**Kick-off: vertical take-off survey aircraft**

A rental firm wants an electric, unmanned fixed-wing aircraft that takes off and lands vertically. Surveyors hire it by the week, fly from farm tracks and quarries, and hand it back dirty. Crews change with every hire, so nothing may depend on one careful owner. We plan 200 aircraft a year.

It must:

- carry 3 kg: a camera looking straight down, body up to 115 mm fore and aft, 110 mm wide and 80 mm high, lens barrel up to 65 mm. The firm's cameras sit on a bracket with four M4 holes on a 90 mm square and take 12 V at 3 A;
- stay under 25 kg at take-off, the limit for the small class;
- fly 75 minutes with full payload, two of them in vertical flight, and cruise at 18 m/s or faster;
- work from a pad of 4 by 2.5 m, spinning propellers included;
- come apart for a van rack, no piece longer than 1.6 m, and be rigged by two people in 15 minutes with hand tools. No connector may go together the wrong way;
- stand 3.5 g in flight and a touchdown at 1 m/s;
- let ground crew on either side cut all motors by hand, at least 400 mm from any propeller, even if the flight computer has failed;
- work in rain, in full sun and in air up to 45 °C.

Damaged sections should be exchangeable at the depot.

We are a small-aircraft workshop with machining, woodworking, composites, sheet-metal, plastics, printing, paint and electronics benches. Outside suppliers cover castings, forgings, mouldings, profiles, tube, rubber, springs, drives and circuit boards.

---

**What 75 minutes demands**

I budget 18 kg empty and 21 kg with payload. My tally of the pieces is less kind: about 20.7 kg empty and 23.7 kg at take-off. I size flight and landing on the heavier figure, 232 N.

A plain multicopter loses at once. Four 559 mm rotors need about 90 A at 44.4 V to hover, or 4.0 kW. Two 6S packs of 32 Ah hold 1,421 Wh, of which I use 80%, so hovering ends after 17 minutes. The aircraft has to fly on a wing.

Tilting rotors would save motors, but put a moving joint under each thrust load, and hired aircraft wear joints. I choose four fixed lift rotors and one pusher. The price is about 2 kg of lift drives carried idle in cruise.

Two minutes of hover take 133 Wh. The remaining 1,004 Wh over 73 minutes is 825 W, or about 760 W after electronics and camera. At 21 m/s and 65% drive efficiency that allows 23 N of drag. Induced drag falls with span squared: 12 N at 2.5 m, 7 N at 3.3 m. I take 3.3 m and about 1.0 m² of wing, which leaves 16 N for everything else.

**Rotors, booms and tail**

Two booms at 525 mm from the centreline carry the rotors 645 mm ahead of and behind the middle. They also carry the tail, an inverted V that leaves the pusher free between them. Each rotor gives 58 N in hover at about 1.6 N m; the motor is rated at 1.8 N m, with 2.8 N m peak. I expect 97 N at most, 1.7 times the weight in all. That needs 6,500 rpm, and at 170 rpm/V this takes 38 V before losses, so the full peak is there only with well-charged packs. Each motor runs on two 698 bearings, for which 100 N of thrust is light work.

Yaw in hover is weak if it comes from rotor torque alone. I cant the rear rotors 6° outward: 58 N × sin 6° × 0.645 m adds 3.9 N m to the 1.6 N m of torque, in the same sense.

The booms are carbon tube, 30 × 27 mm. A 100 N thrust acts 563 mm from the end of the aluminium cross that holds the boom on the spar: 56 N m over 912 mm³ is 62 MPa. Dowels set each tube's angle during bonding, since that angle aims the thrust.

**Taking the wing off**

The whole aircraft is 2.03 m long, so the rear booms come off as well as the outer wings. Each outer wing brings a 25 mm carbon joiner that slides 250 mm into the 28 mm centre spar. At 3.5 g it lifts about 220 N at y = 1,040 mm. That is 106 N m at the seam, or 173 MPa in the joiner. Carried in to the pod rib it is 205 N m, or 277 MPa in the spar alone. I ask 500 MPa of the tube. An 8 mm pin stops the wing turning, and a plate with two M4 screws holds it on.

A rear boom's coupler slides 79 mm over a stub. A key pin turns it true before the contacts meet, then two clamp screws and a thumb screw hold it. The pin is outboard on both sides: keyed alike, the left and right booms would fit either side, and swapped, their rotors would lean inward, which can bring the aircraft down on someone. As it is, a swapped boom's pin runs against the stub's end 12.5 mm short of home, with the contacts still 7 mm apart. Rolled half a turn, the pin does find the slot, but the three contacts then miss their sockets. Power and signals pass keyed plugs in every joint.

**Skins for 200 aircraft**

Each aircraft has 13 skin pieces, 2,600 a year. Laid-up sandwich would be lighter and stiffer, but every piece costs hand work and holds a mould through its cure. I vacuum-form ASA sheet instead: 1.4 mm on the pod and centre wing, 0.8 to 0.9 mm on the outer wings and tail. Pod and wings split at one parting plane, and each tail panel at its own, so each half draws off its mould, and openings are routed afterwards.

Sheet this thin buckles without backing. The outer wings and tail panels are poured full of rigid foam at 32 kg/m³, with leads in conduits and boxes round the servos. The centre wing holds the harness and controllers, which foam would bury, so it gets plywood stringers and webs instead. I estimate that its skins buckle at 11 MPa above and 7 below, against 9 and 6 from sun and 3.5 g together. That margin is thin.

Ribs, bulkheads and decks are laser-cut plywood, slotted together so that the frame locates itself, then varnished. The motor mounts and leg sockets are milled from 6061. Couplers and boom crosses are sawn from hollow profile and finished by machining, which saves cutting a long bore from solid. Small frames, covers and tail fittings are printed in ASA, because at 200 to 800 a year they don't earn moulds.

**Payload, packs and ground**

The camera goes under the spar, near the balance point, so its absence hardly shifts the trim. Its plate is also the bay's floor: the camera is screwed on at the bench and both go up on six M4 screws. The bay is 91 mm high under the equipment deck's nuts and screws, and the lens port is 76 mm. The packs lie in tandem under the front hatch, where they balance pusher and tail.

Two legs stand on glass-fibre skids that act as the springs, 36 N/mm in all. With the rotors carrying the weight, 23.7 kg at 1 m/s presses them in 26 mm, with 920 N or 4 g. At the tee's edge a skid sees 231 N × 262 mm / 227 mm³ = 267 MPa. The tees meet the ground after 31 mm, and the pusher still clears it by 10 mm.

**Controls, wiring and the stop**

Ailerons and ruddervators are solid spruce strips, each moved by a 10 mm servo through equal 20 mm arms. An aileron at 25 m/s needs about 383 Pa × 0.039 m² × 0.05 m × 0.5 = 0.37 N m; the servo is rated at 0.5.

Lift controllers sit on aluminium covers under the wing, which cool them. Their leads have loops that let a cover hang down while its plugs are pulled. The lift motors' phases run inside the booms.

A red button under each outer wing has two normally closed contacts wired straight to the main switch, which opens without the flight computer. Releasing the button doesn't restart anything: a separate sunk green button must be held.

**Building and servicing it**

The centre frame is slotted together and bonded into the lower shell, the harness is laid in the open, and the upper shell closes it. The front lift drives and the pusher's drive are then screwed on from outside, the lift controllers go in from below on their covers, and boards and radios follow through the hatches. Wings, tail and rear booms are built separately, so the depot can exchange each. Propellers go on last.

**Check against the brief**

- Payload, 3 kg and camera size: met. The room is 131 mm long about the lens, 127 mm wide and 91 mm high. The plate has the 90 mm bolt square, and the bay a socket for 12 V at 3 A.
- Under 25 kg: not shown yet. The budget says 21 kg, but the tally's 23.7 kg leaves only 1.3 kg, from which the front booms' new joints and the stronger skids must still come; to be tallied again with them, and weighed.
- 75 minutes: to be tested. It hangs on the 23 N of drag, with four stopped rotors in the wind.
- 18 m/s: to be tested. The pusher's pitch gives 28.8 m/s at 6,800 rpm.
- Pad: met, 3.30 by 2.19 m over the discs.
- Longest piece: met, 1.44 m for the centre section with its lift blades turned fore and aft.
- Rigging in 15 minutes: to be tested; there are twelve screws to tighten on wings, booms and tail, four more for the battery hatch and six for the camera's plate.
- Connectors: met for the crew. Every plug that the crew mates is keyed, and a rear boom's contacts meet only on its own side. Missed at the depot: the lift motors' bullet contacts can be crossed, which reverses a rotor, and the two controllers on a cover accept each other's plugs. The bullets must give way to keyed plugs, and front and rear controllers need different keys.
- Exchange at the depot: met for outer wings, tail, rear booms and legs; missed for the front booms, which are bonded into the centre section. Before release they need a detachable joint like the rear booms', also keyed differently left and right because the front propellers turn opposite ways, with mass and balance worked out again.
- 3.5 g: spar and joiner met by calculation; the rest, the centre skins above all, is to be load-tested.
- Touchdown at 1 m/s: not shown. Even on level ground, on both skids at once and with the rotors still carrying the weight, the skids' 267 MPa is above the 240 MPa that EN 13706 guarantees for grade E23. On one skid first, the whole mass would need 36 mm of travel, and there are 31. The skids need a stronger tube and more travel, and the mounts of packs and camera a sum at 5 g; a landing on one skid first is then to be tested.
- Stop: met, 507 mm from the nearest disc.
- Rain: to be tested. Hatch openings have gutter strips, and the belly has four 8 mm drains; the boards also need a coating, which the model lacks so far.
- Full sun: open. How hot the blue skins get in 45 °C air, and what stiffness ASA keeps there, must be worked out; a paler paint would help.
- 45 °C: to be tested. With every supply at 3 A I estimate that diodes in the regulator would reach 146 °C, against a limit of 150. Four degrees are too few for the board that feeds the servos and the flight computer, without which the aircraft comes down, so it gets synchronous rectifiers: 10 mΩ at 3 A drop 0.03 V, where a diode drops about 0.5 V. The board's temperature with them has still to be worked out and measured before release.

These changes called for in this list are not in the model yet: the front booms' detachable joint, keyed plugs for the lift motors, different keys for front and rear controllers, stronger skids with more travel, and the boards' coating.

One more weak spot: the control surfaces carry no balance weights, so flutter must be cleared in steps of speed.

design.py (build123d, millimetres) builds the pieces and their assembly, and ends with product, the parts list, where each made piece names the folder of its shop programs. Its other words: joins: how the copies of a body hold; cables: drawn only; order: each copy with the way it comes from, and how far; show: about six seconds of the product at work; yearly: how many are made in a year; spec: the ratings, loads, sizes and flows of such a product; tools: tool points with their payload; balances: it walks, flies, swims or balances. Part 1 of 5:

FILE: design.py
"""Lift-plus-cruise VTOL drone: blended pod, twin booms, four lift rotors, a pusher and an inverted-V tail."""
import functools
import math

from build123d import *


# Aircraft axes: x forward from the middle of the rotor pattern, y to port, z up from the mould parting.
DATUM = 295  # the parting above the floor: the pusher clears it by 41, and by 10 with the skids sprung right down
SIDES = (1, -1)  # port, starboard
UP = (Align.CENTER, Align.CENTER, Align.MIN)

# ---------------------------------------------------------------- Mould lines
# y, leading edge x, trailing edge x; then for the upper and for the lower mould: height, x of the crest,
BODY = (
    (0, 692, -500, 86, 210, 0.62, 0.40, 124, 370, 0.58, 0.58),
    (18, 683, -494, 86, 208, 0.62, 0.40, 122, 365, 0.58, 0.58),
    (45, 660, -440, 85, 200, 0.62, 0.44, 116, 345, 0.58, 0.58),
    (72, 630, -368, 82, 180, 0.62, 0.54, 105, 310, 0.58, 0.60),
    (100, 582, -312, 77, 145, 0.62, 0.66, 85, 265, 0.60, 0.68),
    (130, 504, -276, 66, 110, 0.64, 0.78, 54, 210, 0.62, 0.80),
    (160, 390, -254, 53, 74, 0.64, 0.90, 31, 150, 0.60, 0.92),
    (195, 285, -239, 45, 46, 0.60, 1.00, 20, 98, 0.54, 1.04),
    (245, 216, -229, 41, 26, 0.54, 1.12, 16, 60, 0.48, 1.18),
    (320, 163, -223, 38, 12, 0.50, 1.22, 14, 36, 0.46, 1.30),
    (420, 133, -224, 37, 4, 0.50, 1.28, 13, 24, 0.45, 1.38),
    (560, 111, -231, 36, -2, 0.50, 1.30, 13, 15, 0.45, 1.40),
    (720, 90, -235, 34, -18, 0.50, 1.30, 12.2, -2, 0.45, 1.40),
    (950, 57, -241, 31, -42, 0.50, 1.30, 11, -28, 0.45, 1.40),
    (1170, 19, -246, 27, -69, 0.50, 1.30, 9.6, -57, 0.45, 1.40),
    (1350, -21, -250, 23, -97, 0.50, 1.30, 8.2, -86, 0.45, 1.40),
    (1500, -72, -254, 17, -132, 0.50, 1.30, 6.2, -123, 0.45, 1.40),
    (1585, -128, -256, 11, -170, 0.50, 1.30, 4.2, -164, 0.45, 1.40),
    (1628, -184, -258, 5, -208, 0.50, 1.30, 2.4, -205, 0.45, 1.40),
    (1646, -236, -259, 1, -244, 0.50, 1.30, 1, -243, 0.45, 1.40),
)
WING = tuple((-row[0], *row[1:]) for row in BODY[:0:-1]) + BODY
TAIL_LE, TAIL_TE = -983, -1187
TAIL = tuple((y, TAIL_LE, TAIL_TE, *(10.5, -1048, 0.5, 0.84) * 2) for y in (-400, 400))
NOSE_FULL, TAIL_FULL = 2.3, 1.9  # fullness ahead of and behind the crest
SINK, BLUNT, RUN_OUT = 0.5, 0.3, 22  # the moulds run on under the parting; height of their trailing edge, and the angle at which it runs out

SHELL_WALL, WING_WALL, UNDER_WALL = 1.4, 0.8, 0.9
CORE_DENSITY, CONDUIT, CONDUIT_HOLE = 32, (8, 7), 8.3  # kg a cubic metre; the tube that takes the leads through the foam
BOX_WALL, SERVO_BOX_H, SWITCH_BOX, BOX_PORT_Z = 0.9, 15.6, (26, 74, 21.6), 8.2  # the boxes that keep foam off servos and buttons, inside
POUR_HOLE, POUR_SLOT, VENT_D, VENT_AT, TIP_VENT = (22, (-61, 11)), ((50, 20), (62, 9)), 3, (6, 16), (-205, 1618)  # for the rear and the front cell; vents from a rib and from a cell's edge
CHINE_W, CHINE_NOSE = 8, 16  # a strip behind the pod's and the centre wing's seam, from this y outward
BOND, GLUE, FIT, FILLET = 0.08, 0.12, 0.1, 0.5  # half the bond line at the parting; frame to skin; frame to frame; hatch frame to skin
NOSE_X, COWL_X = BODY[0][1], -398
SEAM_Y, SEAM_GAP = 558, 1
TIP_RUN_OUT = (-8, 9, -4)  # from the last section down through the parting
CENTRE_LOFT, OUTER_LOFT = (-660, 660, 83), (549, BODY[-1][0], 41)  # from y, to y, sections

# ---------------------------------------------------------------- Hatches
# rim plane: z at x = 0 and its slope; straight ends; corner radius; which way along x the rim closes; screws
FRONT_HATCH = dict(z=81, slope=-0.068, ends=(58, 700), corner=18, nose=1, screws=((76, 38), (76, -38), (586, 0), (602, 0)), opening=(92, 512))
REAR_HATCH = dict(z=65, slope=0.04, ends=(-340, -57), corner=18, nose=-1, screws=((-76, 70), (-76, -70), (-242, 46), (-242, -46), (-324, 0)), opening=(-312, -90))
HATCH_EDGE, HATCH_GAP, HATCH_LEDGE = 0.7, 0.9, 13
COWL_SEAM_X = -258  # parts the rear hatch from the small cover over the cruise controller
CROSSBAR_W, HATCH_EAR, REAR_REACH = 14, 22, (-68, 54)  # the rear frame's bar under that seam, its ears, and x and half width of its opening between the front screws
GUTTER_STRIP = (3.5, 2.5)  # round each opening, so that rain runs off the frame's low end to the belly's drains
BUSH_D, BUSH_H, LOW_BUSH_H, BUSH_SINK, BUSH_BORE = 12, 11.5, 9, 3.5, 6.2  # the low one stands where the nose falls away

PLY, THICK_PLY, LAMINATE = 3, 6, 2
NOSE_BULKHEAD_X, BATTERY_FRAME_X, FRONT_BULKHEAD_X, REAR_BULKHEAD_X, TAIL_FRAME_X, FIREWALL_X = 521.5, 301.5, 48.5, -151.5, -290, -385
CENTRE_RIBS_Y, BOOM_RIB_Y, END_RIB_Y = (106, 210, 340), 502.5, SEAM_Y - THICK_PLY / 2
ROOT_RIB_Y, OUTER_RIBS_Y, TIP_RIB_Y = SEAM_Y + SEAM_GAP + THICK_PLY / 2, (700, 855, 1040, 1210), 1379
WEB_ROOT, WEB_TIP = (-42, ROOT_RIB_Y + THICK_PLY / 2), (-93, 1450)
CAP, CAP_START, CAP_INSET, CAP_MORTISE = (810, 8, 1), 2, 2, 2.4  # carbon strips on the web carry the wing beyond its joiner
TAB_Z, TAB_H = 6, 8
# Stringers and webs part the centre wing's skins into strips that buckle at 11 MPa above and 7 below: sun and 3.5 g together make 9 and 6
STRINGER_PITCH, STRINGER_DEPTH = {1: 40, -1: 50}, {1: 8, -1: 6}  # under the upper skin, and on the lower
NOSE_RIB_Y, TRAILING_WEB_X = 200, -186.5
NOSE_WEBS_X = tuple(FRONT_BULKHEAD_X + k * STRINGER_PITCH[1] for k in (1, 2, 3))
WINDOW_RAIL, WINDOW_POST, WINDOW_PITCH, WINDOW_R = 7, 8, 45, 4  # what a lightened plate keeps along each skin and between its windows
BULKHEAD_RAIL, WEB_HOLE, WEB_HOLE_PITCH = 12, 12, 40
SPAR_X, SPAR_Z, SPAR_D, SPAR_BORE = -20, 11.5, 28, 25.2
JOINER_D, JOINER_BORE, JOINER_IN, JOINER_OUT = 25, 22, 250, 304
PIN_X, PIN_Z, PIN_D, PIN_L = -145, 6, 8, 24
WING_PLUG_X, WING_PLUG_Z, WING_PLUG, WING_PLUG_GLAND, WING_LEAD_HOLE = -90, 14, (22, 11, 12), 3, 9
PIN_BUSH = (12, 10)
LOCK_X, LOCK_PLATE = 16, (14, 37, 2)
LOCK_POST, LOCK_POST_L, LOCK_POST_TAP, LOCK_DOWEL_AT, LOCK_DOWEL_L = 10, 30, (10, 13), 24, 14  # a post behind each seam rib takes the lock's screw
HARNESS_X, HARNESS_Z, HARNESS_SLOT, SIGNAL_X, SIGNAL_HOLE = -85, 8, (60, 18), -136, 14
RIB_HOLE, RIB_HOLE_X = 24, 20
TRAY_Z, TRAY_HALF, TRAY_ENDS, TRAY_SCREWS_X, TRAY_WINDOW = -62, 70, (54, 517), (72, 200, 400, 500), (88, 72)
RAIL, RAIL_Y = 12, 45
DECK_Z, DECK_ENDS, DECK_HALVES, DECK_ARM, MORTISE_H = -20, (-68, -340), (104, 58, 42), 8, 4.5
SHELF_Z, SHELF_END, SHELF_HALF, PITOT_POST_X, PITOT_POST = -10, 668, 42, 664, (16, 17)
INLET_X, INLET_Y, INLET = -235, 20, (60, 12)
DRAINS_X, DRAIN_D = (530, 380, 280, -160), 8  # ahead of the nose bulkhead, at the belly's lowest, and behind the battery frame and the rear bulkhead
LIMBER_D, LIMBER_Y = 16, 64  # notches that let water pass a frame: on the keel, or beside the payload bay

# ---------------------------------------------------------------- Payload bay, opened from below
BAY_X, BAY = (FRONT_BULKHEAD_X + REAR_BULKHEAD_X) / 2, (FRONT_BULKHEAD_X - REAR_BULKHEAD_X - PLY - 2 * FIT, 150)
BAY_Z, BAY_WALL, BAY_CORNER, BAY_GAP = (-115, -64), 1.35, 20, 0.2
BAY_BOSS, BAY_SCREW_PITCH, INSERT = (11, 12), 72, (5, 6)
PAYLOAD_T, LENS_X, LENS_D, PAYLOAD_HOLES = 3, -20, 76, (90, 90)  # the payload's bracket takes four M4 round the lens port
PAYLOAD_SOCKET, PAYLOAD_SOCKET_AT = (22, 10, 12), (60, -46)

# ---------------------------------------------------------------- Undercarriage
LEG_D, LEG_BORE, LEG_SEAT, LEG_SCREW_AT = 20, 17, (24, 76), 62  # down from the spar's axis
SOCKET_W, SOCKET_WALL, SOCKET_NECK, SOCKET_PIN_AT = 24, 3, 22, 18.5
LEG_Y = CENTRE_RIBS_Y[1] - PLY / 2 - FIT - SOCKET_W / 2
SKID_D, SKID_BORE, SKID_SPAN, SKID_H = 16, 13, 580, 41
TEE_L, TEE_H, TEE_WALL, TEE_FLOOR, TEE_PIN_AT = 56, 48, 2, 10.5, 36
FOOT_D, FOOT_TOP = 24, 11

# ---------------------------------------------------------------- Booms
BOOM_Y, BOOM_D, BOOM_BORE, BOOM_SEAT = 525, 30, 27, 30.1
FAIRING_R, FAIRING_ENDS = 16.8, (-255, 172)
BLEND_ENDS, BLEND_HALF, BLEND_H = (-226, 118), 23.2, 11  # where the fairings flare into the wing
FAIRING_BUSH_D, FAIRING_BUSH_L = 33.3, 12
CROSS_R, CROSS_TOP, CROSS_HALF, CROSS_SEAT, CROSS_SHOULDER, CROSS_WINDOW = 16.6, 29, 102, 42, (14, 28), (31, 16)
CROSS_GROMMET = (14, 12)  # bore and length; it lines a window and the boom rib
STUB_END, BOOM_END = -335, -1070
COUPLER_FRONT, COUPLER_L, COUPLER_R, COUPLER_NECK, COUPLER_STEP = -256, 130, 19.5, 17, (84, 96)
LUG_R, LUG_W, LUG_FLAT, LUG_END, LUG_DROOP = 36, 14, 30, 66, 30
LUG_SCREWS, LUG_SCREW_R, SLIT, SLIT_SAW, SLIT_AT = (8, 22), 26, 1.5, 80, (52, 30)
# The stub stops on a shoulder in the coupler, and a pin that runs in its slot turns it true before the contacts meet; it is outboard, so a boom fits its own side only
SHOULDER_AT, SHOULDER_L, SHOULDER_BORE, PLUG_PROUD, TUBE_CHAMFER = COUPLER_FRONT - STUB_END, 2, 27.2, 1.5, 0.5
KEY_PIN_L, KEY_SLOT = 6, (13, 7, 4)  # the slot's length, and the width and depth of its mouth
LOCK_SCREW_AT, LOCK_SCREW_R, LOCK_SCREW_D, LOCK_SCREW_L, LOCK_SPOT = 68, 19, 4, 6, 8.5
END_PLUG_L, END_PLUG_BORE, END_PLUG_FLAT, TAIL_SCREW_X = 18, 12, 12.5, -1061
TAIL_SHOULDER, TAIL_BOSS, TAIL_BOSS_R = (6, 8), 16, 20.3  # the shoulder seats on the plug and pins the sleeve, and the head stays clear of it
GROMMET_X, GROMMET_D, GROMMET_BORE, GROMMET_Z = 14, 14, 12, 10.5  # where the rear motor's leads leave the boom
# A bonded dowel through one wall clocks each tube in its fitting, and a key each connector in its tube
DOWEL_D, DOWEL_L, DOWEL_HOLE, CONNECTOR_KEY = 3, 8, 3.02, 4
CROSS_DOWEL_AT, COUPLER_DOWEL_AT, MOUNT_DOWEL_AT = 85, 112, 72

# ---------------------------------------------------------------- Lift drives, heights from the boom's axis
ROTOR_X, REAR_CANT = 645, 6
# name, fore or aft, side, hand (1: anticlockwise from above), blade angle
ROTORS = (("front port", 1, 1, -1, -27), ("front starboard", 1, -1, 1, 70), ("rear port", -1, 1, 1, 111), ("rear starboard", -1, -1, -1, 103))
MOUNT_R, MOUNT_HALF, MOUNT_SLEEVE, MOUNT_WALL, MOUNT_BOSS, MOUNT_NECK = 34, 17.5, (36, 90), 2, 5, 7.5
MOUNT_SCREWS, MOUNT_SCREW_Z, MOUNT_COUNTERBORE, MOUNT_CABLE = (24, 18), -9, 6, 20
MOUNT_VENT_D, MOUNT_VENT_Z, MOUNT_VENTS = 5, -4, (63, 18, 4)  # on each side of a front mount: the first one's angle from the boom, the step, and how many
MOUNT_DRAIN_D = 6  # in the floor of a front mount's cup, which lets rain out before it reaches the boom
CLAMP_W, CLAMP_HALF, CLAMP_GAP, STRAP_R = 8, 22, 0.5, 17
PLATE_T, PLATE_BORE, LEAD_R, LEAD_D, HALL_HOLE = 4, 11, 15, 11, 5  # a motor's three leads lie in 8.8, and their bullet contacts pass one by one
# outside diameter, heights of base, ring and cap, stator diameter and height, slots, magnets, bolt circle
LIFT_MOTOR = dict(d=71, base=7, ring=20, cap=6, stator=(62, 18), slots=24, poles=28, pcd=32)
CRUISE_MOTOR = dict(d=60, base=10, ring=48, cap=10, stator=(51, 40), slots=12, poles=14, pcd=30)
SHAFT_D, BEARING_D, BEARING_W, BEARING_TUBE = 8, 19, 6, 22  # 698 bearings
HUB_D, HUB_PCD, HUB_BORE, SEAT_H, HUB_PLATE_T = 28, 20, 10, 7, 2.5
# diameter, pitch, hub height, bore; radius as a share of the tip's, chord, thickness
LIFT_PROP = dict(d=559, pitch=183, hub=8, bore=HUB_BORE, blade=((0.03, 20, 6), (0.1, 27, 6), (0.22, 47, 5.5), (0.36, 56, 5), (0.52, 53, 4.2), (0.7, 44, 3.3), (0.86, 32, 2.4), (1, 18, 1.4)))
PUSHER_PROP = dict(d=508, pitch=254, hub=16, bore=8.1, blade=((0.035, 18, 11), (0.11, 24, 10), (0.24, 37, 8), (0.38, 43, 6.5), (0.54, 41, 5), (0.72, 33, 3.6), (0.88, 22, 2.4), (1, 9, 1.2)))
PUSHER_ANGLE, PUSHER_DRIVER, PUSHER_SHAFT, WASHER_T = 10, 5, 56, 3
DRIVE_PINS, DRIVE_PIN = ((9.5, 0), (-9.5, 0)), (3, 6)  # they turn the pusher, so its nut takes no torque, and clock it to the Hall sensor
CROSS_MOUNT_R, CROSS_MOUNT_ARM, CROSS_MOUNT_HUB, FIREWALL_BORE, FIREWALL_HALF = 38, 13, 50, 46, 60

# ---------------------------------------------------------------- Tail, s along a panel from the boom's axis
TAIL_ANGLE, PANEL_S = 27, (41, 540)
PANEL_MID, PANEL_HALF = sum(PANEL_S) / 2, (PANEL_S[1] - PANEL_S[0]) / 2 - FIT
APEX_R = (BOOM_Y / math.cos(math.radians(TAIL_ANGLE)) - PANEL_S[1]) / math.tan(math.radians(TAIL_ANGLE))
SLEEVE_FRONT, SLEEVE_TAPER, SLEEVE_END, SLEEVE_R, SLEEVE_TIP_R, SLEEVE_BORE = -927, -1120, -1270, 17, 10, 30.3
ROOT_FLARE = ((9, 1.15, 1.25), (23, 1.04, 1.06), (PANEL_S[0], 1, 1))  # s, chord and thickness against the panel's
TAIL_SPARS, TAIL_SPAR_IN = ((-1005, 10), (-1106, 8)), 22  # x, diameter
TAIL_RIBS, TAIL_LEAD_X, TAIL_VOIDS = (PANEL_HALF - PLY / 2, 80), -1085, ((-997, -986), (-1099, -1013), (-1175, -1113))
TAIL_SLOT_AT, TAIL_SLOT, PRINT_WALL = 23, (30, 11), 1.8  # the foam's slots, ahead of and behind the conduit

# ---------------------------------------------------------------- Controls
AILERON_Y, AILERON_L, AILERON_HINGE, AILERON_SWEEP, AILERON_Z = 985, 780, -192.5, 1.4, 3.4
RUDDERVATOR_L, RUDDERVATOR_HINGE, RUDDERVATOR_DROOP = 496, -1138, 12
SURFACE = ((5, 2.6), (0, 6), (-50, 1.1))  # half section from the hinge axis: nose, shoulder, trailing edge
SHROUD, REAR_SPAR_AT, HINGE_INSET, HINGE_RECESS, RECESS_FLOOR, HINGE_SHANK, HINGE_BLOCK = 0.5, 9, 60, 8, 2.5, 20, (20, 8)
HORN_T, HORN_BASE, HORN_AT, HORN_SCREWS, HORN_ARM, HORN_EYE = 2, (12, 37), -13, (8, 32), 20, 4
HEAD_R, SINK_ABOVE = 3.4, 1.5  # the horn screws' countersinks run on above their heads
LINK_L, LINK_Y, LINK_END, PUSHROD_L = 78, 3.5, 18, 60
SERVO_X, SERVO_Y, SERVO_T, SERVO_LUG_Y, SERVO_HOLES = (-7, 23), (5, 35), 10, (10, 12), (-10, 26)  # 10 mm wing servo
COVER_T, COVER_GAP, COVER_LEDGE, COVER_SCREW, FRAME_LAP = 2, 0.6, 7, 4.2, 6
FRAME_T, FRAME_H, FRAME_BOSS, FRAME_CORNER = 2.4, 9, 3.6, 8
SERVO_COVER, SERVO_COVER_AT = (60, 56), (8, 16)
ESC_COVER, ESC_COVER_T, ESC_AT, ESC_SCREW_PITCH = (84, 146), 1.2, (-85, 421), 96  # its opening leaves 28 at each end of the controllers

# ---------------------------------------------------------------- Equipment
BATTERY, BATTERY_X, STRAP_W, STRAP_T, STRAP_PITCH = (205, 120, 73), (197.5, 406), 20, 1.5, 110
BATTERY_PAD = (200, 116, 2)
BATTERY_SOCKET, BATTERY_SOCKET_AT, PACK_FLANGE, PACK_GRIP = (50, 20, 42), (90, 34), 3, 34  # the plug stands in the hatch's opening
PACK_CONTACT_D, PACK_CONTACT_AT, PACK_SHROUD, PACK_KEY, PACK_LATCH = 10, 10, (14, 1.5), 4, (10, 2, 0.6)  # the shroud's depth and wall; the latch's width, thickness and barb
LATCH_POST = (10, 1.5, 3.5)  # the latch rocks on it: its place, thickness and height
LIFT_ESC, LIFT_ESC_PITCH, CRUISE_ESC, CRUISE_ESC_X = (30, 76, 14), 33, (36, 72, 17), -288
ESC_PLUG, ESC_NOSES = (22, 9, 15), {1: (16, 6, 7), -1: (19, 6, 7)}  # the supply's plug goes into the outboard end, the phases' into the inboard
ESC_PLUG_GRIP = 0.04  # a nose is this much larger than its socket
BOARD_T, SPACER_H, BOARD_INSET = 1.6, 6, 5
POWER_BOARD, POWER_BOARD_X, REGULATOR_BOARD, REGULATOR_BOARD_X = (52, 104), -98, (72, 104), -164
PILOT_TRAY, PILOT_X, DAMPERS, DAMPER_H, PILOT = (54, 62), -230, (32, 50), 8, (54, 39, 18)
RADIO, RADIO_AT, RECEIVER, RECEIVER_AT = (50, 30, 11), (-108, -82), (30, 18, 8), (-126, 82)
SMA_D, SMA_PITCH, SMA_L, SMA_BODY, SMA_NUT, SMA_HOLE = 6.35, 0.706, 10, 9, (8, 2), 6.6  # SMA, 1/4-36
RADIO_SOCKET_AT, RECEIVER_SOCKETS_AT, RECEIVER_SOCKET = (-18, 8), ((10, 5), (10, -1)), (3, 2)
WHIP_AT, WHIP_L, WHIP_D = (-169, -260), 170, (10, 4)  # a half wave at 900 MHz, under the starboard wing
DIPOLE, DIPOLE_AT = (40, 8, 0.5), (68.5, 11)  # 2.4 GHz, one on each nose rib, crossed at right angles
MAIN_SWITCH, MAIN_SWITCH_X = (56, 30, 22), -28  # on the port pod rib, in line with the plus lead
STOP_AT, STOP_D, STOP_L, STOP_CAP = (-110, 1125), 16, 19.5, (24, 14)  # a stop button under each outer wing, 320 outboard of the rotors' discs
ARM_AT, ARM_D, ARM_L = (-110, 1080), 12, 14  # the arming button beside it lies sunk in its bezel
SEALANT = 0.5  # the bed under each bezel takes up the skin's curve and scatter
# on the power board: the plus and the minus terminal, the XT60 sockets of the lift controllers (port side) and of the cruise controller, and the avionics' feed in and out
PACK_PADS, LIFT_OUTLETS, CRUISE_OUTLET, AUX_PLUG, FEED_PLUG = ((14, 14), (14, -14)), ((-10, 34), (10, 34)), (-17, 0), (10, 45), (-10, 45)
OUTLET_PITCH, OUTLET_HOLE, PACK_HOLE = 7.2, 4.5, 10
TERMINAL, TONGUE_T, TONGUE_L, BARREL = (14, 9), 1.5, 12.5, (9.5, 16)
# headers on the regulator board: the front row's y to either side; feed, autopilot, cruise controller and payload
HEADER_Y, FEED_HEADER, PILOT_HEADERS, CRUISE_HEADER, PAYLOAD_HEADER = (38, 32, 26, 20), (30, 0), ((-30, 12), (-30, -10)), (-29, -30), (-30, 34)
HEADER_X = SIGNAL_X - REGULATOR_BOARD_X
CONNECTOR_L, TAIL_CONNECTOR_L, PHASE_CONNECTOR = 8, 12, (12, 9, 24)
GNSS_D, GNSS_H, GNSS_X, AIRSPEED, AIRSPEED_AT = 54, 15, 560, (20, 18, 10), (80, 16)  # the sensor is on the nose bulkhead, under the front hatch
PITOT_D, PITOT_ENDS, STATIC_NIPPLE = 4, (648, 758), (2, 8, 8)  # its static holes lie 12 behind the tip, ahead of the sleeve; the nipple's diameter, reach and place
END_NIPPLE_L = 6  # both nipples are of one diameter, for silicone hose 1.5 x 2.5
PITOT_SLEEVE = ((PITOT_POST_X + THICK_PLY / 2 + FIT, 4), (697, 4), (718, 5), (743, 2.8))  # x, radius

PACK_WIRE, POWER_WIRE, FEED_WIRE, SIGNAL_WIRE, SERVO_WIRE, HOSE = 7.5, 4, 2.5, 2, 1, 2.5  # 6 AWG, 12 AWG, twin 20 AWG, a lead of several cores, 24 AWG
COAX, THIN_COAX = 2.5, 1.1  # RG316 and 1.13, 50 ohm
BEND = 3.2  # a cable's bend radius, in diameters
OVER_PLUGS, SIGNAL_LANES, STOP_LANE = 26, (3.5, 6, 9.5, 12.5), (-66, 11)  # z of the leads over the power board and through the ribs; x and z of the buttons' leads
SLACK_BOW, ESC_LANES = 42, (26, 32, 60)  # how far the controllers' leads swing forward between two ribs; the angles at which minus, plus and signal turn back over them
SLACK_COIL, SLACK_X = (9.8, 10), (360, -388)  # radius and step; where the front and the rear coil begin
BULLETS = ((595, 0), (-602, -5))

CLEAR = {2: 2.4, 3: 3.4, 4: 4.5, 6: 6.6}  # clearance holes
TEE_NUT = {3: (4.2, 11), 4: (5.6, 14)}  # barrel, flange


# ================================================================ Mould surfaces
def between(rows, at):
    """The row at `at`, on curves through the given rows that never overshoot them."""
    k = min(max(sum(row[0] <= at for row in rows) - 1, 0), len(rows) - 2)

    def rate(i):
        return [(b - a) / (rows[i + 1][0] - rows[i][0]) for a, b in zip(rows[i], rows[i + 1])]

    def slope(i):
        if i in (0, len(rows) - 1):
            return rate(min(i, len(rows) - 2))
        return [2 * p * q / (p + q) if p * q > 0 else 0 for p, q in zip(rate(i - 1), rate(i))]

    h = rows[k + 1][0] - rows[k][0]
    t = (at - rows[k][0]) / h
    return [(1 + 2 * t) * (1 - t) ** 2 * a + t * (1 - t) ** 2 * h * p + t * t * (3 - 2 * t) * b + t * t * (t - 1) * h * q
            for a, b, p, q in zip(rows[k], rows[k + 1], slope(k), slope(k + 1))]


station = functools.cache(between)


def height(x, y, side=1, lines=WING):
    """How far the upper (1) or lower (-1) mould stands from the parting."""
    row = station(lines, y)
    (le, te), (top, crest, nose, tail) = row[1:3], row[3:7] if side > 0 else row[7:11]
    if x > crest:
        return (top + SINK) * max(1 - ((x - crest) / (le - crest)) ** NOSE_FULL, 0) ** nose - SINK
    return (top - BLUNT) * max(1 - ((crest - x) / (crest - te)) ** TAIL_FULL, 0) ** tail + BLUNT


def level(x, y, off, side=1, lines=WING):
    """The same for a surface that lies `off` outside the mould."""
    dx = height(x + 0.5, y, side, lines) - height(x - 0.5, y, side, lines)
    dy = height(x, y + 0.5, side, lines) - height(x, y - 0.5, side, lines)
    return height(x, y, side, lines) + off * math.hypot(1, dx, dy)


def section_points(y, side, off, lines, count=30):
    """From the leading to the trailing edge, `off` outside the mould."""
    def point(y, t):
        le, te = station(lines, y)[1:3]
        x = le - (le - te) * (1 - math.cos(0.95 * math.pi * t)) / (1 - math.cos(0.95 * math.pi))
        return Vector(x, y, height(x, y, side, lines))

    points = []
    for t in (k / count for k in range(count + 1)):
        along = point(y, min(t + 0.004, 1)) - point(y, max(t - 0.004, 0))
        normal = (point(y + 0.2, t) - point(y - 0.2, t)).cross(along).normalized()
        points.append(point(y, t) + Vector(normal.X, 0, normal.Z) * (off / (1 - normal.Y ** 2)))
    return [Vector(points[0].X, y, -SINK), *points[1:]]


def section(y, side, off, skirt=0, lines=WING):
    """A closed half section; a skirt carries it on below the parting, with draft."""
    points = section_points(y, side, off, lines)
    sweep = math.hypot(1, (station(lines, y + 0.2)[2] - station(lines, y - 0.2)[2]) / 0.4)
    te = station(lines, y)[2]
    slope = math.atan(math.hypot(math.tan(math.radians(RUN_OUT)), (height(te + 3 * sweep, y, side, lines) - BLUNT) / 3))
    heel = Vector(te - sweep * ((BLUNT + SINK + skirt) / math.tan(slope) + off / math.sin(slope)), y, -SINK - skirt)
    base = [points[-1], heel, *[points[0] + Vector(0.08 * skirt, 0, -skirt)] * bool(skirt), points[0]]
    return Wire([Edge.make_spline(points, parameters=list(range(len(points)))), *(Edge.make_line(a, b) for a, b in zip(base, base[1:]))])


def even_steps(span):
    """The y of each section of a loft, at even steps along the outline."""
    start, end, count = span
    ys = [start + (end - start) * k / 600 for k in range(601)]
    run = [0]
    for a, b in zip(ys, ys[1:]):
        run.append(run[-1] + math.hypot(b - a, *(0.5 * (q - p) for p, q in zip(station(WING, a)[1:3], station(WING, b)[1:3]))))
    return [between(list(zip(run, ys)), run[-1] * k / (count - 1))[1] for k in range(count)]


@functools.cache
def hull(side, off, span, skirt=0):
    """A mould half, crest upward."""
    lofted = Solid.make_loft([section(y, side, off, skirt) for y in even_steps(span)])
    return lofted.fuse(Solid.extrude(lofted.faces().sort_by(Axis.Y)[-1], TIP_RUN_OUT)) if span[1] == BODY[-1][0] else lofted


def block(xs, ys, zs):
    return Solid.make_box(abs(xs[1] - xs[0]), abs(ys[1] - ys[0]), abs(zs[1] - zs[0]), Plane((min(xs), min(ys), min(zs))))


def rod(d, start, way, length):
    return Solid.make_cylinder(d / 2, length, Plane(start, z_dir=way))


def edge_of(inside, a, b):
    """Where between a (inside) and b a test stops being true."""
    for _ in range(30):
        a, b = ((a + b) / 2, b) if inside((a + b) / 2) else (a, (a + b) / 2)
    return a


def corners(size):
    return [(a * size[0] / 2, b * size[1] / 2) for a in SIDES for b in SIDES]


def inset(size, by):
    return size[0] - 2 * by, size[1] - 2 * by


# ================================================================ Where things stand
def on(place, *at):
    return (place * Pos(*at)).position


def hatch_plane(hatch):
    return Pos(0, 0, hatch["z"]) * Rot(0, -math.degrees(math.atan(hatch["slope"])), 0)


def bay(plan, cover, lines=WING):
    """The seat of a cover in the lower skin: flat, centred on `plan` and resting on the skin's inside."""
    def floor(u, v):
        p = (plan * Pos(u, v, 0)).position
        return -height(p.X, p.Y, -1, lines)

    a, b = cover[0] / 2 + FRAME_LAP, cover[1] / 2 + FRAME_LAP
    slope = (floor(a, 0) - floor(-a, 0)) / (2 * a)
    z = max(floor(a * i / 4, v) - slope * a * i / 4 for i in range(-4, 5) for v in (-b, 0, b)) + FIT
    return plan * Pos(0, 0, z) * Rot(0, -math.degrees(math.atan(slope)), 0)


def lower_skin(x, y, off):
    """On a surface that lies `off` outside the lower mould; z points inward."""
    inward = Vector(height(x + 0.5, y, -1) - height(x - 0.5, y, -1), height(x, y + 0.5, -1) - height(x, y - 0.5, -1), 1)
    return Plane((x, y, -level(x, y, off, -1)), x_dir=(1, 0, -inward.X), z_dir=inward).location


def panel(side):
    """The middle of a tail panel; z is its outer side."""
    return Pos(0, side * BOOM_Y, 0) * Rot(-side * TAIL_ANGLE, 0, 0) * Pos(0, -side * PANEL_MID, 0)


class Control:
    """A control surface with its horn, link and servo. hand: the side of the horn on which the servo lies."""

    def __init__(self, name, base, plan, hinge_z, length, horn_y, hand, droop, limits, lines):
        self.name, self.hand, self.length, self.limits = name, hand, length, limits
        self.hinge = base * plan * Pos(0, 0, hinge_z)
        self.surface = self.hinge * Rot(0, -droop, 0)
        self.hinges_y = (HINGE_INSET - length / 2, 0, length / 2 - HINGE_INSET)
        (_, (_, shoulder), (chord, edge)), ahead = SURFACE, LINK_L
        wedge = math.atan((shoulder - edge) / -chord)
        self.on_surface = Pos(HORN_AT, hand * horn_y, -shoulder - HORN_AT * math.tan(wedge)) * Rot(0, math.degrees(wedge), 0)
        self.horn = self.surface * self.on_surface
        for _ in range(4):  # the servo's axis stands one link from the hinge
            self.on_skin = bay(plan * Pos(ahead + SERVO_COVER_AT[0], hand * (horn_y + SERVO_COVER_AT[1]), 0), SERVO_COVER, lines)
            self.cover = base * self.on_skin
            self.servo = self.cover * Pos(-SERVO_COVER_AT[0], -hand * SERVO_COVER_AT[1], SERVO_T / 2)
            axis = (self.hinge.inverse() * self.servo).position
            ahead += LINK_L - math.hypot(axis.X, axis.Z)
        turn = Rot(0, 0, 0 if hand > 0 else 180)
        self.arm = self.hinge * Pos(axis) * Rot(0, -droop, 0) * turn
        self.case = self.servo * Rot(0 if hand > 0 else 180, 0, 0)
        self.pins = [frame * Pos(0, 0, -HORN_ARM) for frame in (self.surface * Pos(0, hand * horn_y, 0) * turn, self.arm)]
        aft, fore = ((pin * Pos(0, LINK_Y, 0)).position for pin in self.pins)
        self.across = Plane(self.pins[0]).y_dir
        self.link_ends = [Plane(a, x_dir=b - a, z_dir=self.across).location for a, b in ((aft, fore), (fore, aft))]


AILERONS = [Control(f"{name} aileron", Location(), Pos(AILERON_HINGE, side * AILERON_Y, 0) * Rot(0, 0, side * AILERON_SWEEP), AILERON_Z, AILERON_L, -25, side,
                    math.degrees(math.atan(AILERON_Z / -SURFACE[2][0])), (-20, 20), WING) for side, name in zip(SIDES, ("port", "starboard"))]
RUDDERVATORS = [Control(f"{name} ruddervator", panel(side), Pos(RUDDERVATOR_HINGE, 0, 0), 0, RUDDERVATOR_L, -SERVO_COVER_AT[1], -side,
                        RUDDERVATOR_DROOP, (RUDDERVATOR_DROOP - 25, RUDDERVATOR_DROOP + 25), TAIL) for side, name in zip(SIDES, ("port", "starboard"))]
CONTROLS = AILERONS + RUDDERVATORS
ESC_BAYS = [bay(Pos(ESC_AT[0], side * ESC_AT[1], 0), ESC_COVER) for side in SIDES]
LEGS = [(SPAR_X, side * LEG_Y) for side in SIDES]
SEAM_MID = SEAM_Y + SEAM_GAP / 2
LOCK_Y = (END_RIB_Y - THICK_PLY / 2 - FIT - LOCK_POST / 2, ROOT_RIB_Y + THICK_PLY / 2 + FIT + LOCK_POST / 2)
LOCK_TOP = height(LOCK_X - LOCK_PLATE[0] / 2, LOCK_Y[0]) + SHELL_WALL + 0.4
SERVO_SCREWS, ESC_SCREWS = corners(inset(SERVO_COVER, COVER_SCREW)), corners((ESC_COVER[0] - 2 * COVER_SCREW, ESC_SCREW_PITCH))
SERVO_BOX = (*inset(SERVO_COVER, COVER_SCREW - FRAME_BOSS - 2 * FIT), SERVO_BOX_H)
SWITCH_BOXES = [lower_skin(STOP_AT[0], side * (STOP_AT[1] + ARM_AT[1]) / 2, -GLUE - FIT / 2) for side in SIDES]
WHIP = lower_skin(*WHIP_AT, 0)
OVER = Rot(180, 0, 0)  # lower skins are formed crest upward


# ================================================================ Skins
def hatch_outline(hatch, off, above, grow=0.0, ends=None, corner=None):
    """In the hatch's plane: the line where a surface `off` outside the mould stands `above` that plane."""
    plane, nose = hatch_plane(hatch), hatch["nose"]
    x0, x1 = ends or (hatch["ends"][0] - grow, hatch["ends"][1] + grow)

    def inside(x, y):
        p = (plane * Pos(x, y, above)).position
        return level(p.X, p.Y, off) > p.Z

    root = (x0 if nose > 0 else x1) - 10 * nose
    tip = edge_of(lambda x: inside(x, 0), root + 200 * nose, NOSE_X - 20 if nose > 0 else COWL_X - 40)
    xs = [root + (tip - root) * math.sin(math.pi / 2 * k / 18) for k in range(18)]
    half = [Vector(x, edge_of(lambda y: inside(x, y), 0, 170)) for x in xs]
    line = [*half, Vector(tip, 0), *(Vector(p.X, -p.Y) for p in half[::-1])]
    ways = [(line[min(k + 1, len(line) - 1)] - line[max(k - 1, 0)]).normalized() for k in range(len(line))]
    line = [p + Vector(-way.Y, way.X) * grow * nose for p, way in zip(line, ways)]
    with BuildSketch() as outline:
        with BuildLine():
            Spline(line)
            Line(line[-1], line[0])
        make_face()
        with Locations(((x0 + x1) / 2, 0)):
            Rectangle(x1 - x0, 400, mode=Mode.INTERSECT)
        fillet([v for v in outline.vertices() if abs(v.Y) > 5], corner or hatch["corner"] + grow)
    return outline.sketch


def hatch_opening(hatch):
    return hatch_outline(hatch, SHELL_WALL, HATCH_EDGE, HATCH_GAP)


def fairings(r, past=0):
    return [Solid.make_cylinder(r, FAIRING_ENDS[1] - FAIRING_ENDS[0] + 2 * past, Plane((FAIRING_ENDS[0] - past, side * BOOM_Y, 0), x_dir=(0, 0, -1), z_dir=(1, 0, 0))) for side in SIDES]


def blends(off, skirt=0):
    half = BLEND_HALF + SINK + skirt + off * math.sqrt(2)
    with BuildPart() as flares:
        with BuildSketch(Plane.XY.offset(-SINK - skirt)):
            with Locations([(sum(BLEND_ENDS) / 2, side * BOOM_Y) for side in SIDES]):
                SlotCenterToCenter(BLEND_ENDS[1] - BLEND_ENDS[0], 2 * half)
        extrude(amount=BLEND_H + SINK + skirt, taper=45)
    return flares.solids()


def cover_opening(size):
    with BuildSketch() as opening:
        RectangleRounded(*inset(size, -COVER_GAP), 4 + COVER_GAP)
    return opening.sketch


def bay_outline(grow=0.0):
    with BuildSketch() as outline:
        with Locations((BAY_X, 0)):
            RectangleRounded(*inset(BAY, -grow), BAY_CORNER + grow)
    return outline.sketch


def belly_openings():
    """Seen from below: controller bays, payload bay, cooling inlets, drains, and holes for the legs' sockets and the antenna"""
    bays = [bay_outline(BAY_GAP), *(Pos(ESC_AT[0], side * ESC_AT[1]) * cover_opening(ESC_COVER) for side in SIDES)]
    with BuildSketch() as openings:
        add(bays)
        with Locations([(INLET_X, side * INLET_Y) for side in SIDES]):
            SlotOverall(*INLET)
        with Locations([(x, 0) for x in DRAINS_X]):
            Circle(DRAIN_D / 2)
        with Locations(LEGS):
            Circle(LEG_D / 2 + SOCKET_WALL + 0.4)
        antenna = (OVER * WHIP * Pos(0, 0, -SHELL_WALL / 2)).position
        with Locations((antenna.X, antenna.Y)):
            Circle(SMA_HOLE / 2)
    return openings.sketch


def centre_shell(side, openings):
    """Half of the pod with the centre wing and the boom fairings."""
    flares, hollows = blends(SHELL_WALL), blends(0)
    with BuildPart() as shell:
        add(hull(side, SHELL_WALL, CENTRE_LOFT))
        add(fairings(FAIRING_R + SHELL_WALL))
        add(flares)
        add(block((COWL_X, NOSE_X + 10), (-SEAM_Y, SEAM_Y), (BOND, 200)), mode=Mode.INTERSECT)
        add(hull(side, 0, CENTRE_LOFT), mode=Mode.SUBTRACT)
        add(fairings(FAIRING_R, 5), mode=Mode.SUBTRACT)
        add(hollows, mode=Mode.SUBTRACT)
        add(rod(2 * PITOT_SLEEVE[0][1] + 0.2, (NOSE_X + 10, 0, 0), (-1, 0, 0), 25), mode=Mode.SUBTRACT)
        for opening in openings:
            extrude(opening, 150, dir=(0, 0, 1), mode=Mode.SUBTRACT)
    return shell.part


def lock_hole(y):
    with BuildSketch() as opening:
        with Locations((LOCK_X, y)):
            RectangleRounded(LOCK_POST + 1.2, LOCK_POST + 1.2, 1.6)
    return opening.sketch


def make_upper_shell():
    hatches = [Pos(0, 0, -6) * hatch_plane(hatch) * hatch_opening(hatch) for hatch in (FRONT_HATCH, REAR_HATCH)]
    return centre_shell(1, hatches + [lock_hole(side * LOCK_Y[0]) for side in SIDES])


def make_lower_shell():
    return centre_shell(-1, [belly_openings()])


def cap_outline(hatch, way=0):
    """A hatch's rim; of the rear one, what lies ahead of (1) or behind (-1) the cowl's seam."""
    whole = hatch_outline(hatch, SHELL_WALL, HATCH_EDGE)
    with BuildSketch() as outline:
        add(whole)
        if way:
            window((COWL_SEAM_X + way * HATCH_GAP / 2, COWL_SEAM_X - way * 300), (-200, 200))
            fillet(outline.vertices().filter_by(lambda v: abs(v.X - COWL_SEAM_X) < HATCH_GAP), 3)
    return outline.sketch


def hatch_cap(hatch, way=0):
    """Built on its rim plane."""
    outer, mould = (hull(1, off, CENTRE_LOFT).moved(hatch_plane(hatch).inverse()) for off in (SHELL_WALL, 0))
    outline = cap_outline(hatch, way)
    with BuildPart() as cap:
        extrude(Pos(0, 0, BOND) * outline, 60, dir=(0, 0, 1))
        add(outer, mode=Mode.INTERSECT)
        add(mould, mode=Mode.SUBTRACT)
        with BuildSketch():
            with Locations(*hatch["screws"]):
                Circle(BUSH_D / 2 + FIT)
        extrude(amount=60, mode=Mode.SUBTRACT)
    return cap.part


def make_front_hatch():
    return hatch_cap(FRONT_HATCH)


def make_rear_hatch():
    return hatch_cap(REAR_HATCH, 1)


def make_cowl_cover():
    return hatch_cap(REAR_HATCH, -1)


def wing_openings(side):
    """What is routed from a port skin: the aileron's bay; above, the lock's hole; below, the servo's bay and the two buttons' holes."""
    aileron = AILERONS[0]
    plan = Pos(0, 0, -AILERON_Z) * aileron.hinge
    with BuildSketch() as cut:
        with Locations((SHROUD - 40, 0)):
            RectangleRounded(80, AILERON_L + 4, 1.6)
    if side > 0:
        return [plan * cut.sketch, lock_hole(LOCK_Y[1])]
    centre = aileron.cover.position
    buttons = [Pos(at) * Face(Wire.make_circle(d / 2 + FIT)) for at, d in ((ARM_AT, ARM_D), (STOP_AT, STOP_D))]
    return [plan * cut.sketch, Pos(centre.X, centre.Y) * Rot(0, 0, AILERON_SWEEP) * cover_opening(SERVO_COVER), *buttons]


def wing_vents():
    """In the lower skin, where the rising foam would trap air: outboard of each rib in both cells, and at the tip"""
    ys = [y + VENT_AT[0] for y in (*OUTER_RIBS_Y, TIP_RIB_Y)]
    return [(rear_spar_x(y) + VENT_AT[1], y) for y in ys] + [TIP_VENT] + [(station(WING, y)[1] - VENT_AT[1], y) for y in ys[::-1]]


@functools.cache
def wing_skin(side):
    """An outer skin that runs toward +y, crest upward."""
    openings = wing_openings(side)
    with BuildPart() as skin:
        add(hull(side, WING_WALL if side > 0 else UNDER_WALL, OUTER_LOFT))
        add(block((-300, 200), (SEAM_Y + SEAM_GAP, 1700), (BOND, 100)), mode=Mode.INTERSECT)
        add(hull(side, 0, OUTER_LOFT), mode=Mode.SUBTRACT)
        for opening in openings:
            extrude(opening, 60, dir=(0, 0, 1), mode=Mode.SUBTRACT)
        if side < 0:
            add([rod(VENT_D, (x, y, 0), ABOVE, 20) for x, y in wing_vents()], mode=Mode.SUBTRACT)
    return skin.part


def mirrored(part):
    with BuildPart() as other:
        add(part)
        mirror(about=Plane.XZ, mode=Mode.REPLACE)
    return other.part


def make_port_upper_skin():
    return wing_skin(1)


def make_starboard_upper_skin():
    return mirrored(wing_skin(1))


def make_port_lower_skin():
    return mirrored(wing_skin(-1))


def make_starboard_lower_skin():
    return wing_skin(-1)


def tail_mould(off, half, skirt=0):
    return Solid.extrude(Face(section(-half, 1, off, skirt, TAIL)), (0, 2 * half, 0))


def make_outer_tail_skin():
    with BuildPart() as skin:
        add(tail_mould(WING_WALL, PANEL_HALF))
        add(block((RUDDERVATOR_HINGE + SHROUD, TAIL_LE + 10), (-300, 300), (BOND, 50)), mode=Mode.INTERSECT)
        add(tail_mould(0, PANEL_HALF + 5), mode=Mode.SUBTRACT)
    return skin.part


def tail_opening():
    return Pos(RUDDERVATORS[0].on_skin.position.X, 0) * cover_opening(SERVO_COVER)


def make_inner_tail_skin():
    plain, opening = make_outer_tail_skin(), tail_opening()
    with BuildPart() as skin:
        add(plain)
        extrude(opening, 30, mode=Mode.SUBTRACT)
    return skin.part


# ================================================================ Bulkheads, ribs and webs
def web_outline(origin, way, start, end, thick=PLY, lines=WING, count=28, gap=GLUE):
    """The room inside the skins for an upright plate along a line in plan. In the sketch, x runs along it and y up."""
    def reach(u, side):
        return min(level(origin[0] + way[0] * u - way[1] * v, origin[1] + way[1] * u + way[0] * v, -gap, side, lines) for v in (-thick / 2, thick / 2))

    def fits(u):
        return min(reach(u, 1), reach(u, -1)) > 0.8 and reach(u, 1) + reach(u, -1) > 7

    middle = (start + end) / 2
    start, end = (u if fits(u) else edge_of(fits, middle, u) for u in (start, end))
    steps = [k / count for k in range(count + 1)]
    us = [start + (end - start) * (0.25 * t + 0.75 * (1 - math.cos(math.pi * t)) / 2) for t in steps]
    top, bottom = ([(u, side * reach(u, side)) for u in us] for side in SIDES)
    with BuildSketch() as outline:
        with BuildLine():
            Spline(top)
            Spline(bottom)
            Line(top[0], bottom[0])
            Line(top[-1], bottom[-1])
        make_face()
    return outline.sketch


def plate(sketch, thick=PLY):
    """Flat, about its middle plane."""
    with BuildPart() as part:
        extrude(sketch, thick / 2, both=True)
    return part.part


def window(xs, ys, radius=0):
    """Cuts a rectangle from the open sketch."""
    with Locations(((xs[0] + xs[1]) / 2, (ys[0] + ys[1]) / 2)):
        size = abs(xs[1] - xs[0]), abs(ys[1] - ys[0])
        RectangleRounded(*size, radius, mode=Mode.SUBTRACT) if radius else Rectangle(*size, mode=Mode.SUBTRACT)


def holes(d, *places):
    """Cuts round holes from the open sketch."""
    with Locations(*places):
        Circle(d / 2, mode=Mode.SUBTRACT)


def slots(size, *places):
    with Locations(*places):
        SlotOverall(*size, mode=Mode.SUBTRACT)


def mortises(places):
    with Locations([(u, TAB_Z) for u in places]):
        Rectangle(PLY + 2 * FIT, TAB_H + 2 * FIT, mode=Mode.SUBTRACT)


def tenons(places):
    with Locations([(u, TAB_Z) for u in places]):
        Rectangle(2 * PLY, TAB_H)


def spans(start, end):
    """Even windows from start to end, with a post between each two."""
    count = math.ceil((end - start) / WINDOW_PITCH)
    step = (end - start + WINDOW_POST) / count
    return [(start + k * step, start + (k + 1) * step - WINDOW_POST) for k in range(count)]


def lightening(origin, way, places, rail=WINDOW_RAIL):
    """Windows for an upright plate along a line in plan; they leave a rail along each skin."""
    with BuildSketch() as windows:
        for span in places:
            top, bottom = ([(u, side * (height(origin[0] + way[0] * u, origin[1] + way[1] * u, side) - rail)) for u in sorted(span)] for side in SIDES)
            Polygon(*bottom, *top[::-1], align=None)
        fillet(windows.vertices(), WINDOW_R)
    return windows.sketch


def bulkhead_windows(x, places):
    return lightening((x, 0), (0, 1), [(side * a, side * b) for a, b in places for side in SIDES], BULKHEAD_RAIL)


def limber_holes(x, *ys):
    holes(LIMBER_D, *[(y, -height(x, y, -1)) for y in ys])


def bulkhead_outline(x, half=200, count=36, gap=GLUE):
    return web_outline((x, 0), (0, 1), -half, half, count=count, gap=gap)


def under_frame(hatch, x):
    """The height at which a bulkhead carries a hatch frame."""
    return hatch["z"] + hatch["slope"] * x - abs(hatch["slope"]) * PLY / 2 - PLY - FIT / 2

def rail_notches():
    for side in SIDES:
        window((side * RAIL_Y - RAIL / 2 - FIT, side * RAIL_Y + RAIL / 2 + FIT), (TRAY_Z - LAMINATE - RAIL - FIT, TRAY_Z - LAMINATE + FIT))


def chine_x(y):
    """Where the outer edge of a chine strip meets both skins."""
    le = station(WING, y)[1]
    return edge_of(lambda x: min(level(x, y, -GLUE, side) for side in SIDES) > THICK_PLY / 2, le - 60, le)


def chine_inside(y):
    """The same for its inner edge."""
    return chine_x(y) - CHINE_W * math.hypot(1, chine_x(y + 0.5) - chine_x(y - 0.5))


def chine_notches(x):
    edge = edge_of(lambda y: chine_x(y) > x, CHINE_NOSE, WEB_HALF)
    for side in SIDES:
        window((side * (edge - CHINE_W / 2), side * 300), (-50, 50))
        window((side * (edge - CHINE_W - 2), side * 300), (-THICK_PLY / 2 - FIT, THICK_PLY / 2 + FIT))


def make_chine_strip():
    """Both shells are located on it and bonded to it, from the nose to the boom."""
    outer = [Vector(chine_x(y), y) for y in even_steps((CHINE_NOSE, WEB_HALF, 40))]
    ways = [(outer[min(k + 1, len(outer) - 1)] - outer[max(k - 1, 0)]).normalized() for k in range(len(outer))]
    inner = [p + Vector(-way.Y, way.X) * CHINE_W for p, way in zip(outer, ways)]
    with BuildSketch() as sketch:
        with BuildLine():
            Spline(outer)
            Spline(inner)
            Line(outer[0], inner[0])
            Line(outer[-1], inner[-1])
        make_face()
    return plate(sketch.sketch, THICK_PLY)


def make_nose_bulkhead():
    outline = bulkhead_outline(NOSE_BULKHEAD_X, gap=GLUE / 3)
    with BuildSketch() as sketch:
        add(outline)
        window((-200, 200), (under_frame(FRONT_HATCH, NOSE_BULKHEAD_X), 200))
        window((-55, 55), (SHELF_Z + 6, 30), 10)
        window((-55, 55), (TRAY_Z + 10, SHELF_Z - 12), 10)
        window((-20 - FIT, 20 + FIT), (SHELF_Z - PLY - FIT, SHELF_Z + FIT))
        holes(32, (-86, -16), (86, -16))
        slots((56, 22), (0, -76))
        rail_notches()
        chine_notches(NOSE_BULKHEAD_X)
        limber_holes(NOSE_BULKHEAD_X, 0)
    return plate(sketch.sketch)


def make_battery_frame():
    outline = bulkhead_outline(BATTERY_FRAME_X)
    with BuildSketch() as sketch:
        add(outline)
        window((-200, 200), (under_frame(FRONT_HATCH, BATTERY_FRAME_X), 200))
        window((-TRAY_HALF - 6, TRAY_HALF + 6), (TRAY_Z - LAMINATE - FIT, 200), 5)
        window((-BATTERY_SOCKET_AT[0] - 10, BATTERY_SOCKET_AT[0] + 10), (-22, 200), 10)  # the front pack's leads are laid in here
        rail_notches()
        chine_notches(BATTERY_FRAME_X)
        holes(32, (-134, 4), (134, 4))
        slots((60, 22), (0, -96))
        limber_holes(BATTERY_FRAME_X, 0)
    return plate(sketch.sketch)


WEB_HALF = BOOM_RIB_Y - PLY / 2 - FIT


def make_front_bulkhead():
    outline = bulkhead_outline(FRONT_BULKHEAD_X, WEB_HALF, count=90)
    windows = bulkhead_windows(FRONT_BULKHEAD_X, [(122, 150), (158, 188), *spans(222, 328), *spans(352, 488)])
    with BuildSketch() as sketch:
        add(outline)
        tenons([-WEB_HALF, WEB_HALF])
        window((-200, 200), (under_frame(FRONT_HATCH, FRONT_BULKHEAD_X), 200))
        window((-64, 64), (TRAY_Z - LAMINATE - FIT, 48), 5)
        rail_notches()
        mortises([side * y for side in SIDES for y in (*CENTRE_RIBS_Y, NOSE_RIB_Y)])
        with Locations([(side * BATTERY_SOCKET_AT[0], BATTERY_SOCKET_AT[1]) for side in SIDES]):
            Rectangle(*inset(BATTERY_SOCKET[1:], -FIT), mode=Mode.SUBTRACT)
        add(windows, mode=Mode.SUBTRACT)
        limber_holes(FRONT_BULKHEAD_X, -LIMBER_Y, LIMBER_Y)
    return plate(sketch.sketch)


def make_rear_bulkhead():
    outline, windows = bulkhead_outline(REAR_BULKHEAD_X, WEB_HALF, count=90), bulkhead_windows(REAR_BULKHEAD_X, [(118, 150)])
    with BuildSketch() as sketch:
        add(outline)
        tenons([-WEB_HALF, WEB_HALF])
        window((-200, 200), (under_frame(REAR_HATCH, REAR_BULKHEAD_X), 200))
        window((-DECK_HALVES[1] - 4, DECK_HALVES[1] + 4), (DECK_Z - PLY - FIT, 200), 3)
        slots((70, 22), (0, -46))
        add(windows, mode=Mode.SUBTRACT)
        for side in SIDES:  # the antenna's cable passes the starboard one
            window((side * 72, side * 95), (DECK_Z + 8, 38), WINDOW_R)
        with Locations(PAYLOAD_SOCKET_AT):
            Rectangle(*inset(PAYLOAD_SOCKET, -FIT), mode=Mode.SUBTRACT)
        mortises([side * y for side in SIDES for y in CENTRE_RIBS_Y])
    return plate(sketch.sketch)


def make_tail_frame():
    outline = bulkhead_outline(TAIL_FRAME_X, 150)
    with BuildSketch() as sketch:
        add(outline)
        window((-200, 200), (under_frame(REAR_HATCH, TAIL_FRAME_X), 200))
        window((-DECK_HALVES[2] - 4, DECK_HALVES[2] + 4), (DECK_Z - PLY - FIT, 200), 3)
        slots((70, 24), (0, -44))
        limber_holes(TAIL_FRAME_X, 0)
    return plate(sketch.sketch)


def cowl_line(side, count=60):
    """The inside of a shell at the firewall's rear face, less the bond line, from starboard to port."""
    cut = hull(side, 0, CENTRE_LOFT) & block((COWL_X, FIREWALL_X - THICK_PLY / 2), (-100, 100), (2, 100))
    arch = cut.faces().sort_by(Axis.X)[-1].edges().sort_by(SortBy.LENGTH)[-1]
    line = []
    for t in (k / count for k in range(count + 1)):
        normal = (arch % t).cross(Vector(1, 0, 0))
        p = arch @ t - normal * math.copysign(BOND, normal.Z)
        line.append((p.Y, side * p.Z))
    return sorted(line)


def make_firewall():
    top, bottom = (cowl_line(side) for side in SIDES)
    with BuildSketch() as sketch:
        with BuildLine():
            Spline(top)
            Spline(bottom)
            Line(top[0], bottom[0])
            Line(top[-1], bottom[-1])
        make_face()
        Rectangle(2 * FIREWALL_HALF, 200, mode=Mode.INTERSECT)
        Circle(FIREWALL_BORE / 2, mode=Mode.SUBTRACT)
        with PolarLocations(CROSS_MOUNT_R, 4, 45):
            Circle(TEE_NUT[4][0] / 2, mode=Mode.SUBTRACT)
        with PolarLocations(CROSS_MOUNT_R - 2, 4):  # cooling air
            Circle(8, mode=Mode.SUBTRACT)
        with Locations([(side * (DECK_HALVES[2] - DECK_ARM / 2), DECK_Z - PLY - FIT + MORTISE_H / 2) for side in SIDES]):
            Rectangle(DECK_ARM + 2 * FIT, MORTISE_H, mode=Mode.SUBTRACT)
    return plate(sketch.sketch, THICK_PLY)


def rib_outline(y, aft=-300, fore=200, thick=PLY, gap=GLUE):
    return web_outline((0, y), (1, 0), aft, fore, thick, gap=gap)


def stringers_x(side):
    """Between the two main bulkheads."""
    pitch = STRINGER_PITCH[side]
    return [REAR_BULKHEAD_X + pitch * k for k in range(1, round((FRONT_BULKHEAD_X - REAR_BULKHEAD_X) / pitch))]


def stringer_ribs(x, side):
    """The y of the ribs that a stringer crosses. Beyond the centre rib, the controllers' frame takes over from the two aft ones below."""
    framed = side < 0 and abs(x - ESC_AT[0]) < ESC_COVER[0] / 2
    return (*CENTRE_RIBS_Y[1:], BOOM_RIB_Y)[:2 if framed else 3]


def stringer_z(x, y, side, share=0.0):
    """A stringer's edge on the skin, or the place a share of its depth from there."""
    return side * (min(level(x + v, y, -GLUE, side) for v in (-PLY / 2, PLY / 2)) - share * STRINGER_DEPTH[side])


def half_lap(u, z, toward):
    """Cuts a notch for a crossing plate from the open sketch."""
    window((u - PLY / 2 - FIT, u + PLY / 2 + FIT), (z - toward * FIT / 2, z + toward * 20))


def stringer_notches(y):
    for side in SIDES:
        for x in stringers_x(side):
            if y in stringer_ribs(x, side):
                half_lap(x, stringer_z(x, y, side, 0.5), side)


def stringer(side, k):
    """Cut to the skin's line, and halved into the ribs."""
    x = stringers_x(side)[k]
    crossed = stringer_ribs(x, side)
    start, end = crossed[0] - PLY / 2, crossed[-1] + PLY / 2
    ys = [start + (end - start) * n / 16 for n in range(17)]
    outer, inner = ([(y, stringer_z(x, y, side, share)) for y in ys] for share in (0, 1))
    with BuildSketch() as sketch:
        with BuildLine():
            Spline(outer)
            Spline(inner)
            Line(outer[0], inner[0])
            Line(outer[-1], inner[-1])
        make_face()
        for y in crossed:
            half_lap(y, stringer_z(x, y, side, 0.5), -side)
    return plate(sketch.sketch)


def make_upper_stringer_a():
    return stringer(1, 0)


def make_upper_stringer_b():
    return stringer(1, 1)


def make_upper_stringer_c():
    return stringer(1, 2)


def make_upper_stringer_d():
    return stringer(1, 3)


def make_lower_stringer_a():
    return stringer(-1, 0)


def make_lower_stringer_b():
    return stringer(-1, 1)


def make_lower_stringer_c():
    return stringer(-1, 2)


def make_nose_rib():
    """Holds the nose webs and the chine strip; a receiver's antenna is stuck on its root."""
    root, notch = FRONT_BULKHEAD_X + PLY / 2 + FIT, chine_inside(NOSE_RIB_Y + PLY / 2) - 1
    posts = [*NOSE_WEBS_X, notch - 12]
    outline = rib_outline(NOSE_RIB_Y, root, chine_x(NOSE_RIB_Y) - CHINE_W)
    windows = lightening((0, NOSE_RIB_Y), (1, 0), [span for a, b in zip(posts, posts[1:]) for span in spans(a + 6, b - 6)])
    with BuildSketch() as sketch:
        add(outline)
        tenons([root])
        mortises(NOSE_WEBS_X)
        window((notch, 400), (-THICK_PLY / 2 - FIT, THICK_PLY / 2 + FIT))
        add(windows, mode=Mode.SUBTRACT)
    return plate(sketch.sketch)


def nose_web(k):
    """Between the two skins, from the nose rib to the boom rib or to the chine strip. Its front edges bear on them, with a fillet of thickened epoxy behind."""
    x, start = NOSE_WEBS_X[k], NOSE_RIB_Y + PLY / 2 + FIT
    end = edge_of(lambda y: chine_inside(y) > x + PLY, start, WEB_HALF) if k else WEB_HALF
    outline, windows = web_outline((x, 0), (0, 1), start, end, gap=GLUE / 4), lightening((x, 0), (0, 1), spans(start + WINDOW_POST, end - WINDOW_POST))
    with BuildSketch() as sketch:
        add(outline)
        tenons([start] if k else [start, end])
        add(windows, mode=Mode.SUBTRACT)
    return plate(sketch.sketch)


def make_nose_web_a():
    return nose_web(0)


def make_nose_web_b():
    return nose_web(1)


def make_nose_web_c():
    return nose_web(2)


def make_trailing_web():
    """Between the two skins, from the fillet rib's long tenon to the boom rib."""
    outline = web_outline((TRAILING_WEB_X, 0), (0, 1), NOSE_RIB_Y, WEB_HALF)
    with BuildSketch() as sketch:
        add(outline)
        mortises([CENTRE_RIBS_Y[1]])
    return plate(sketch.sketch)
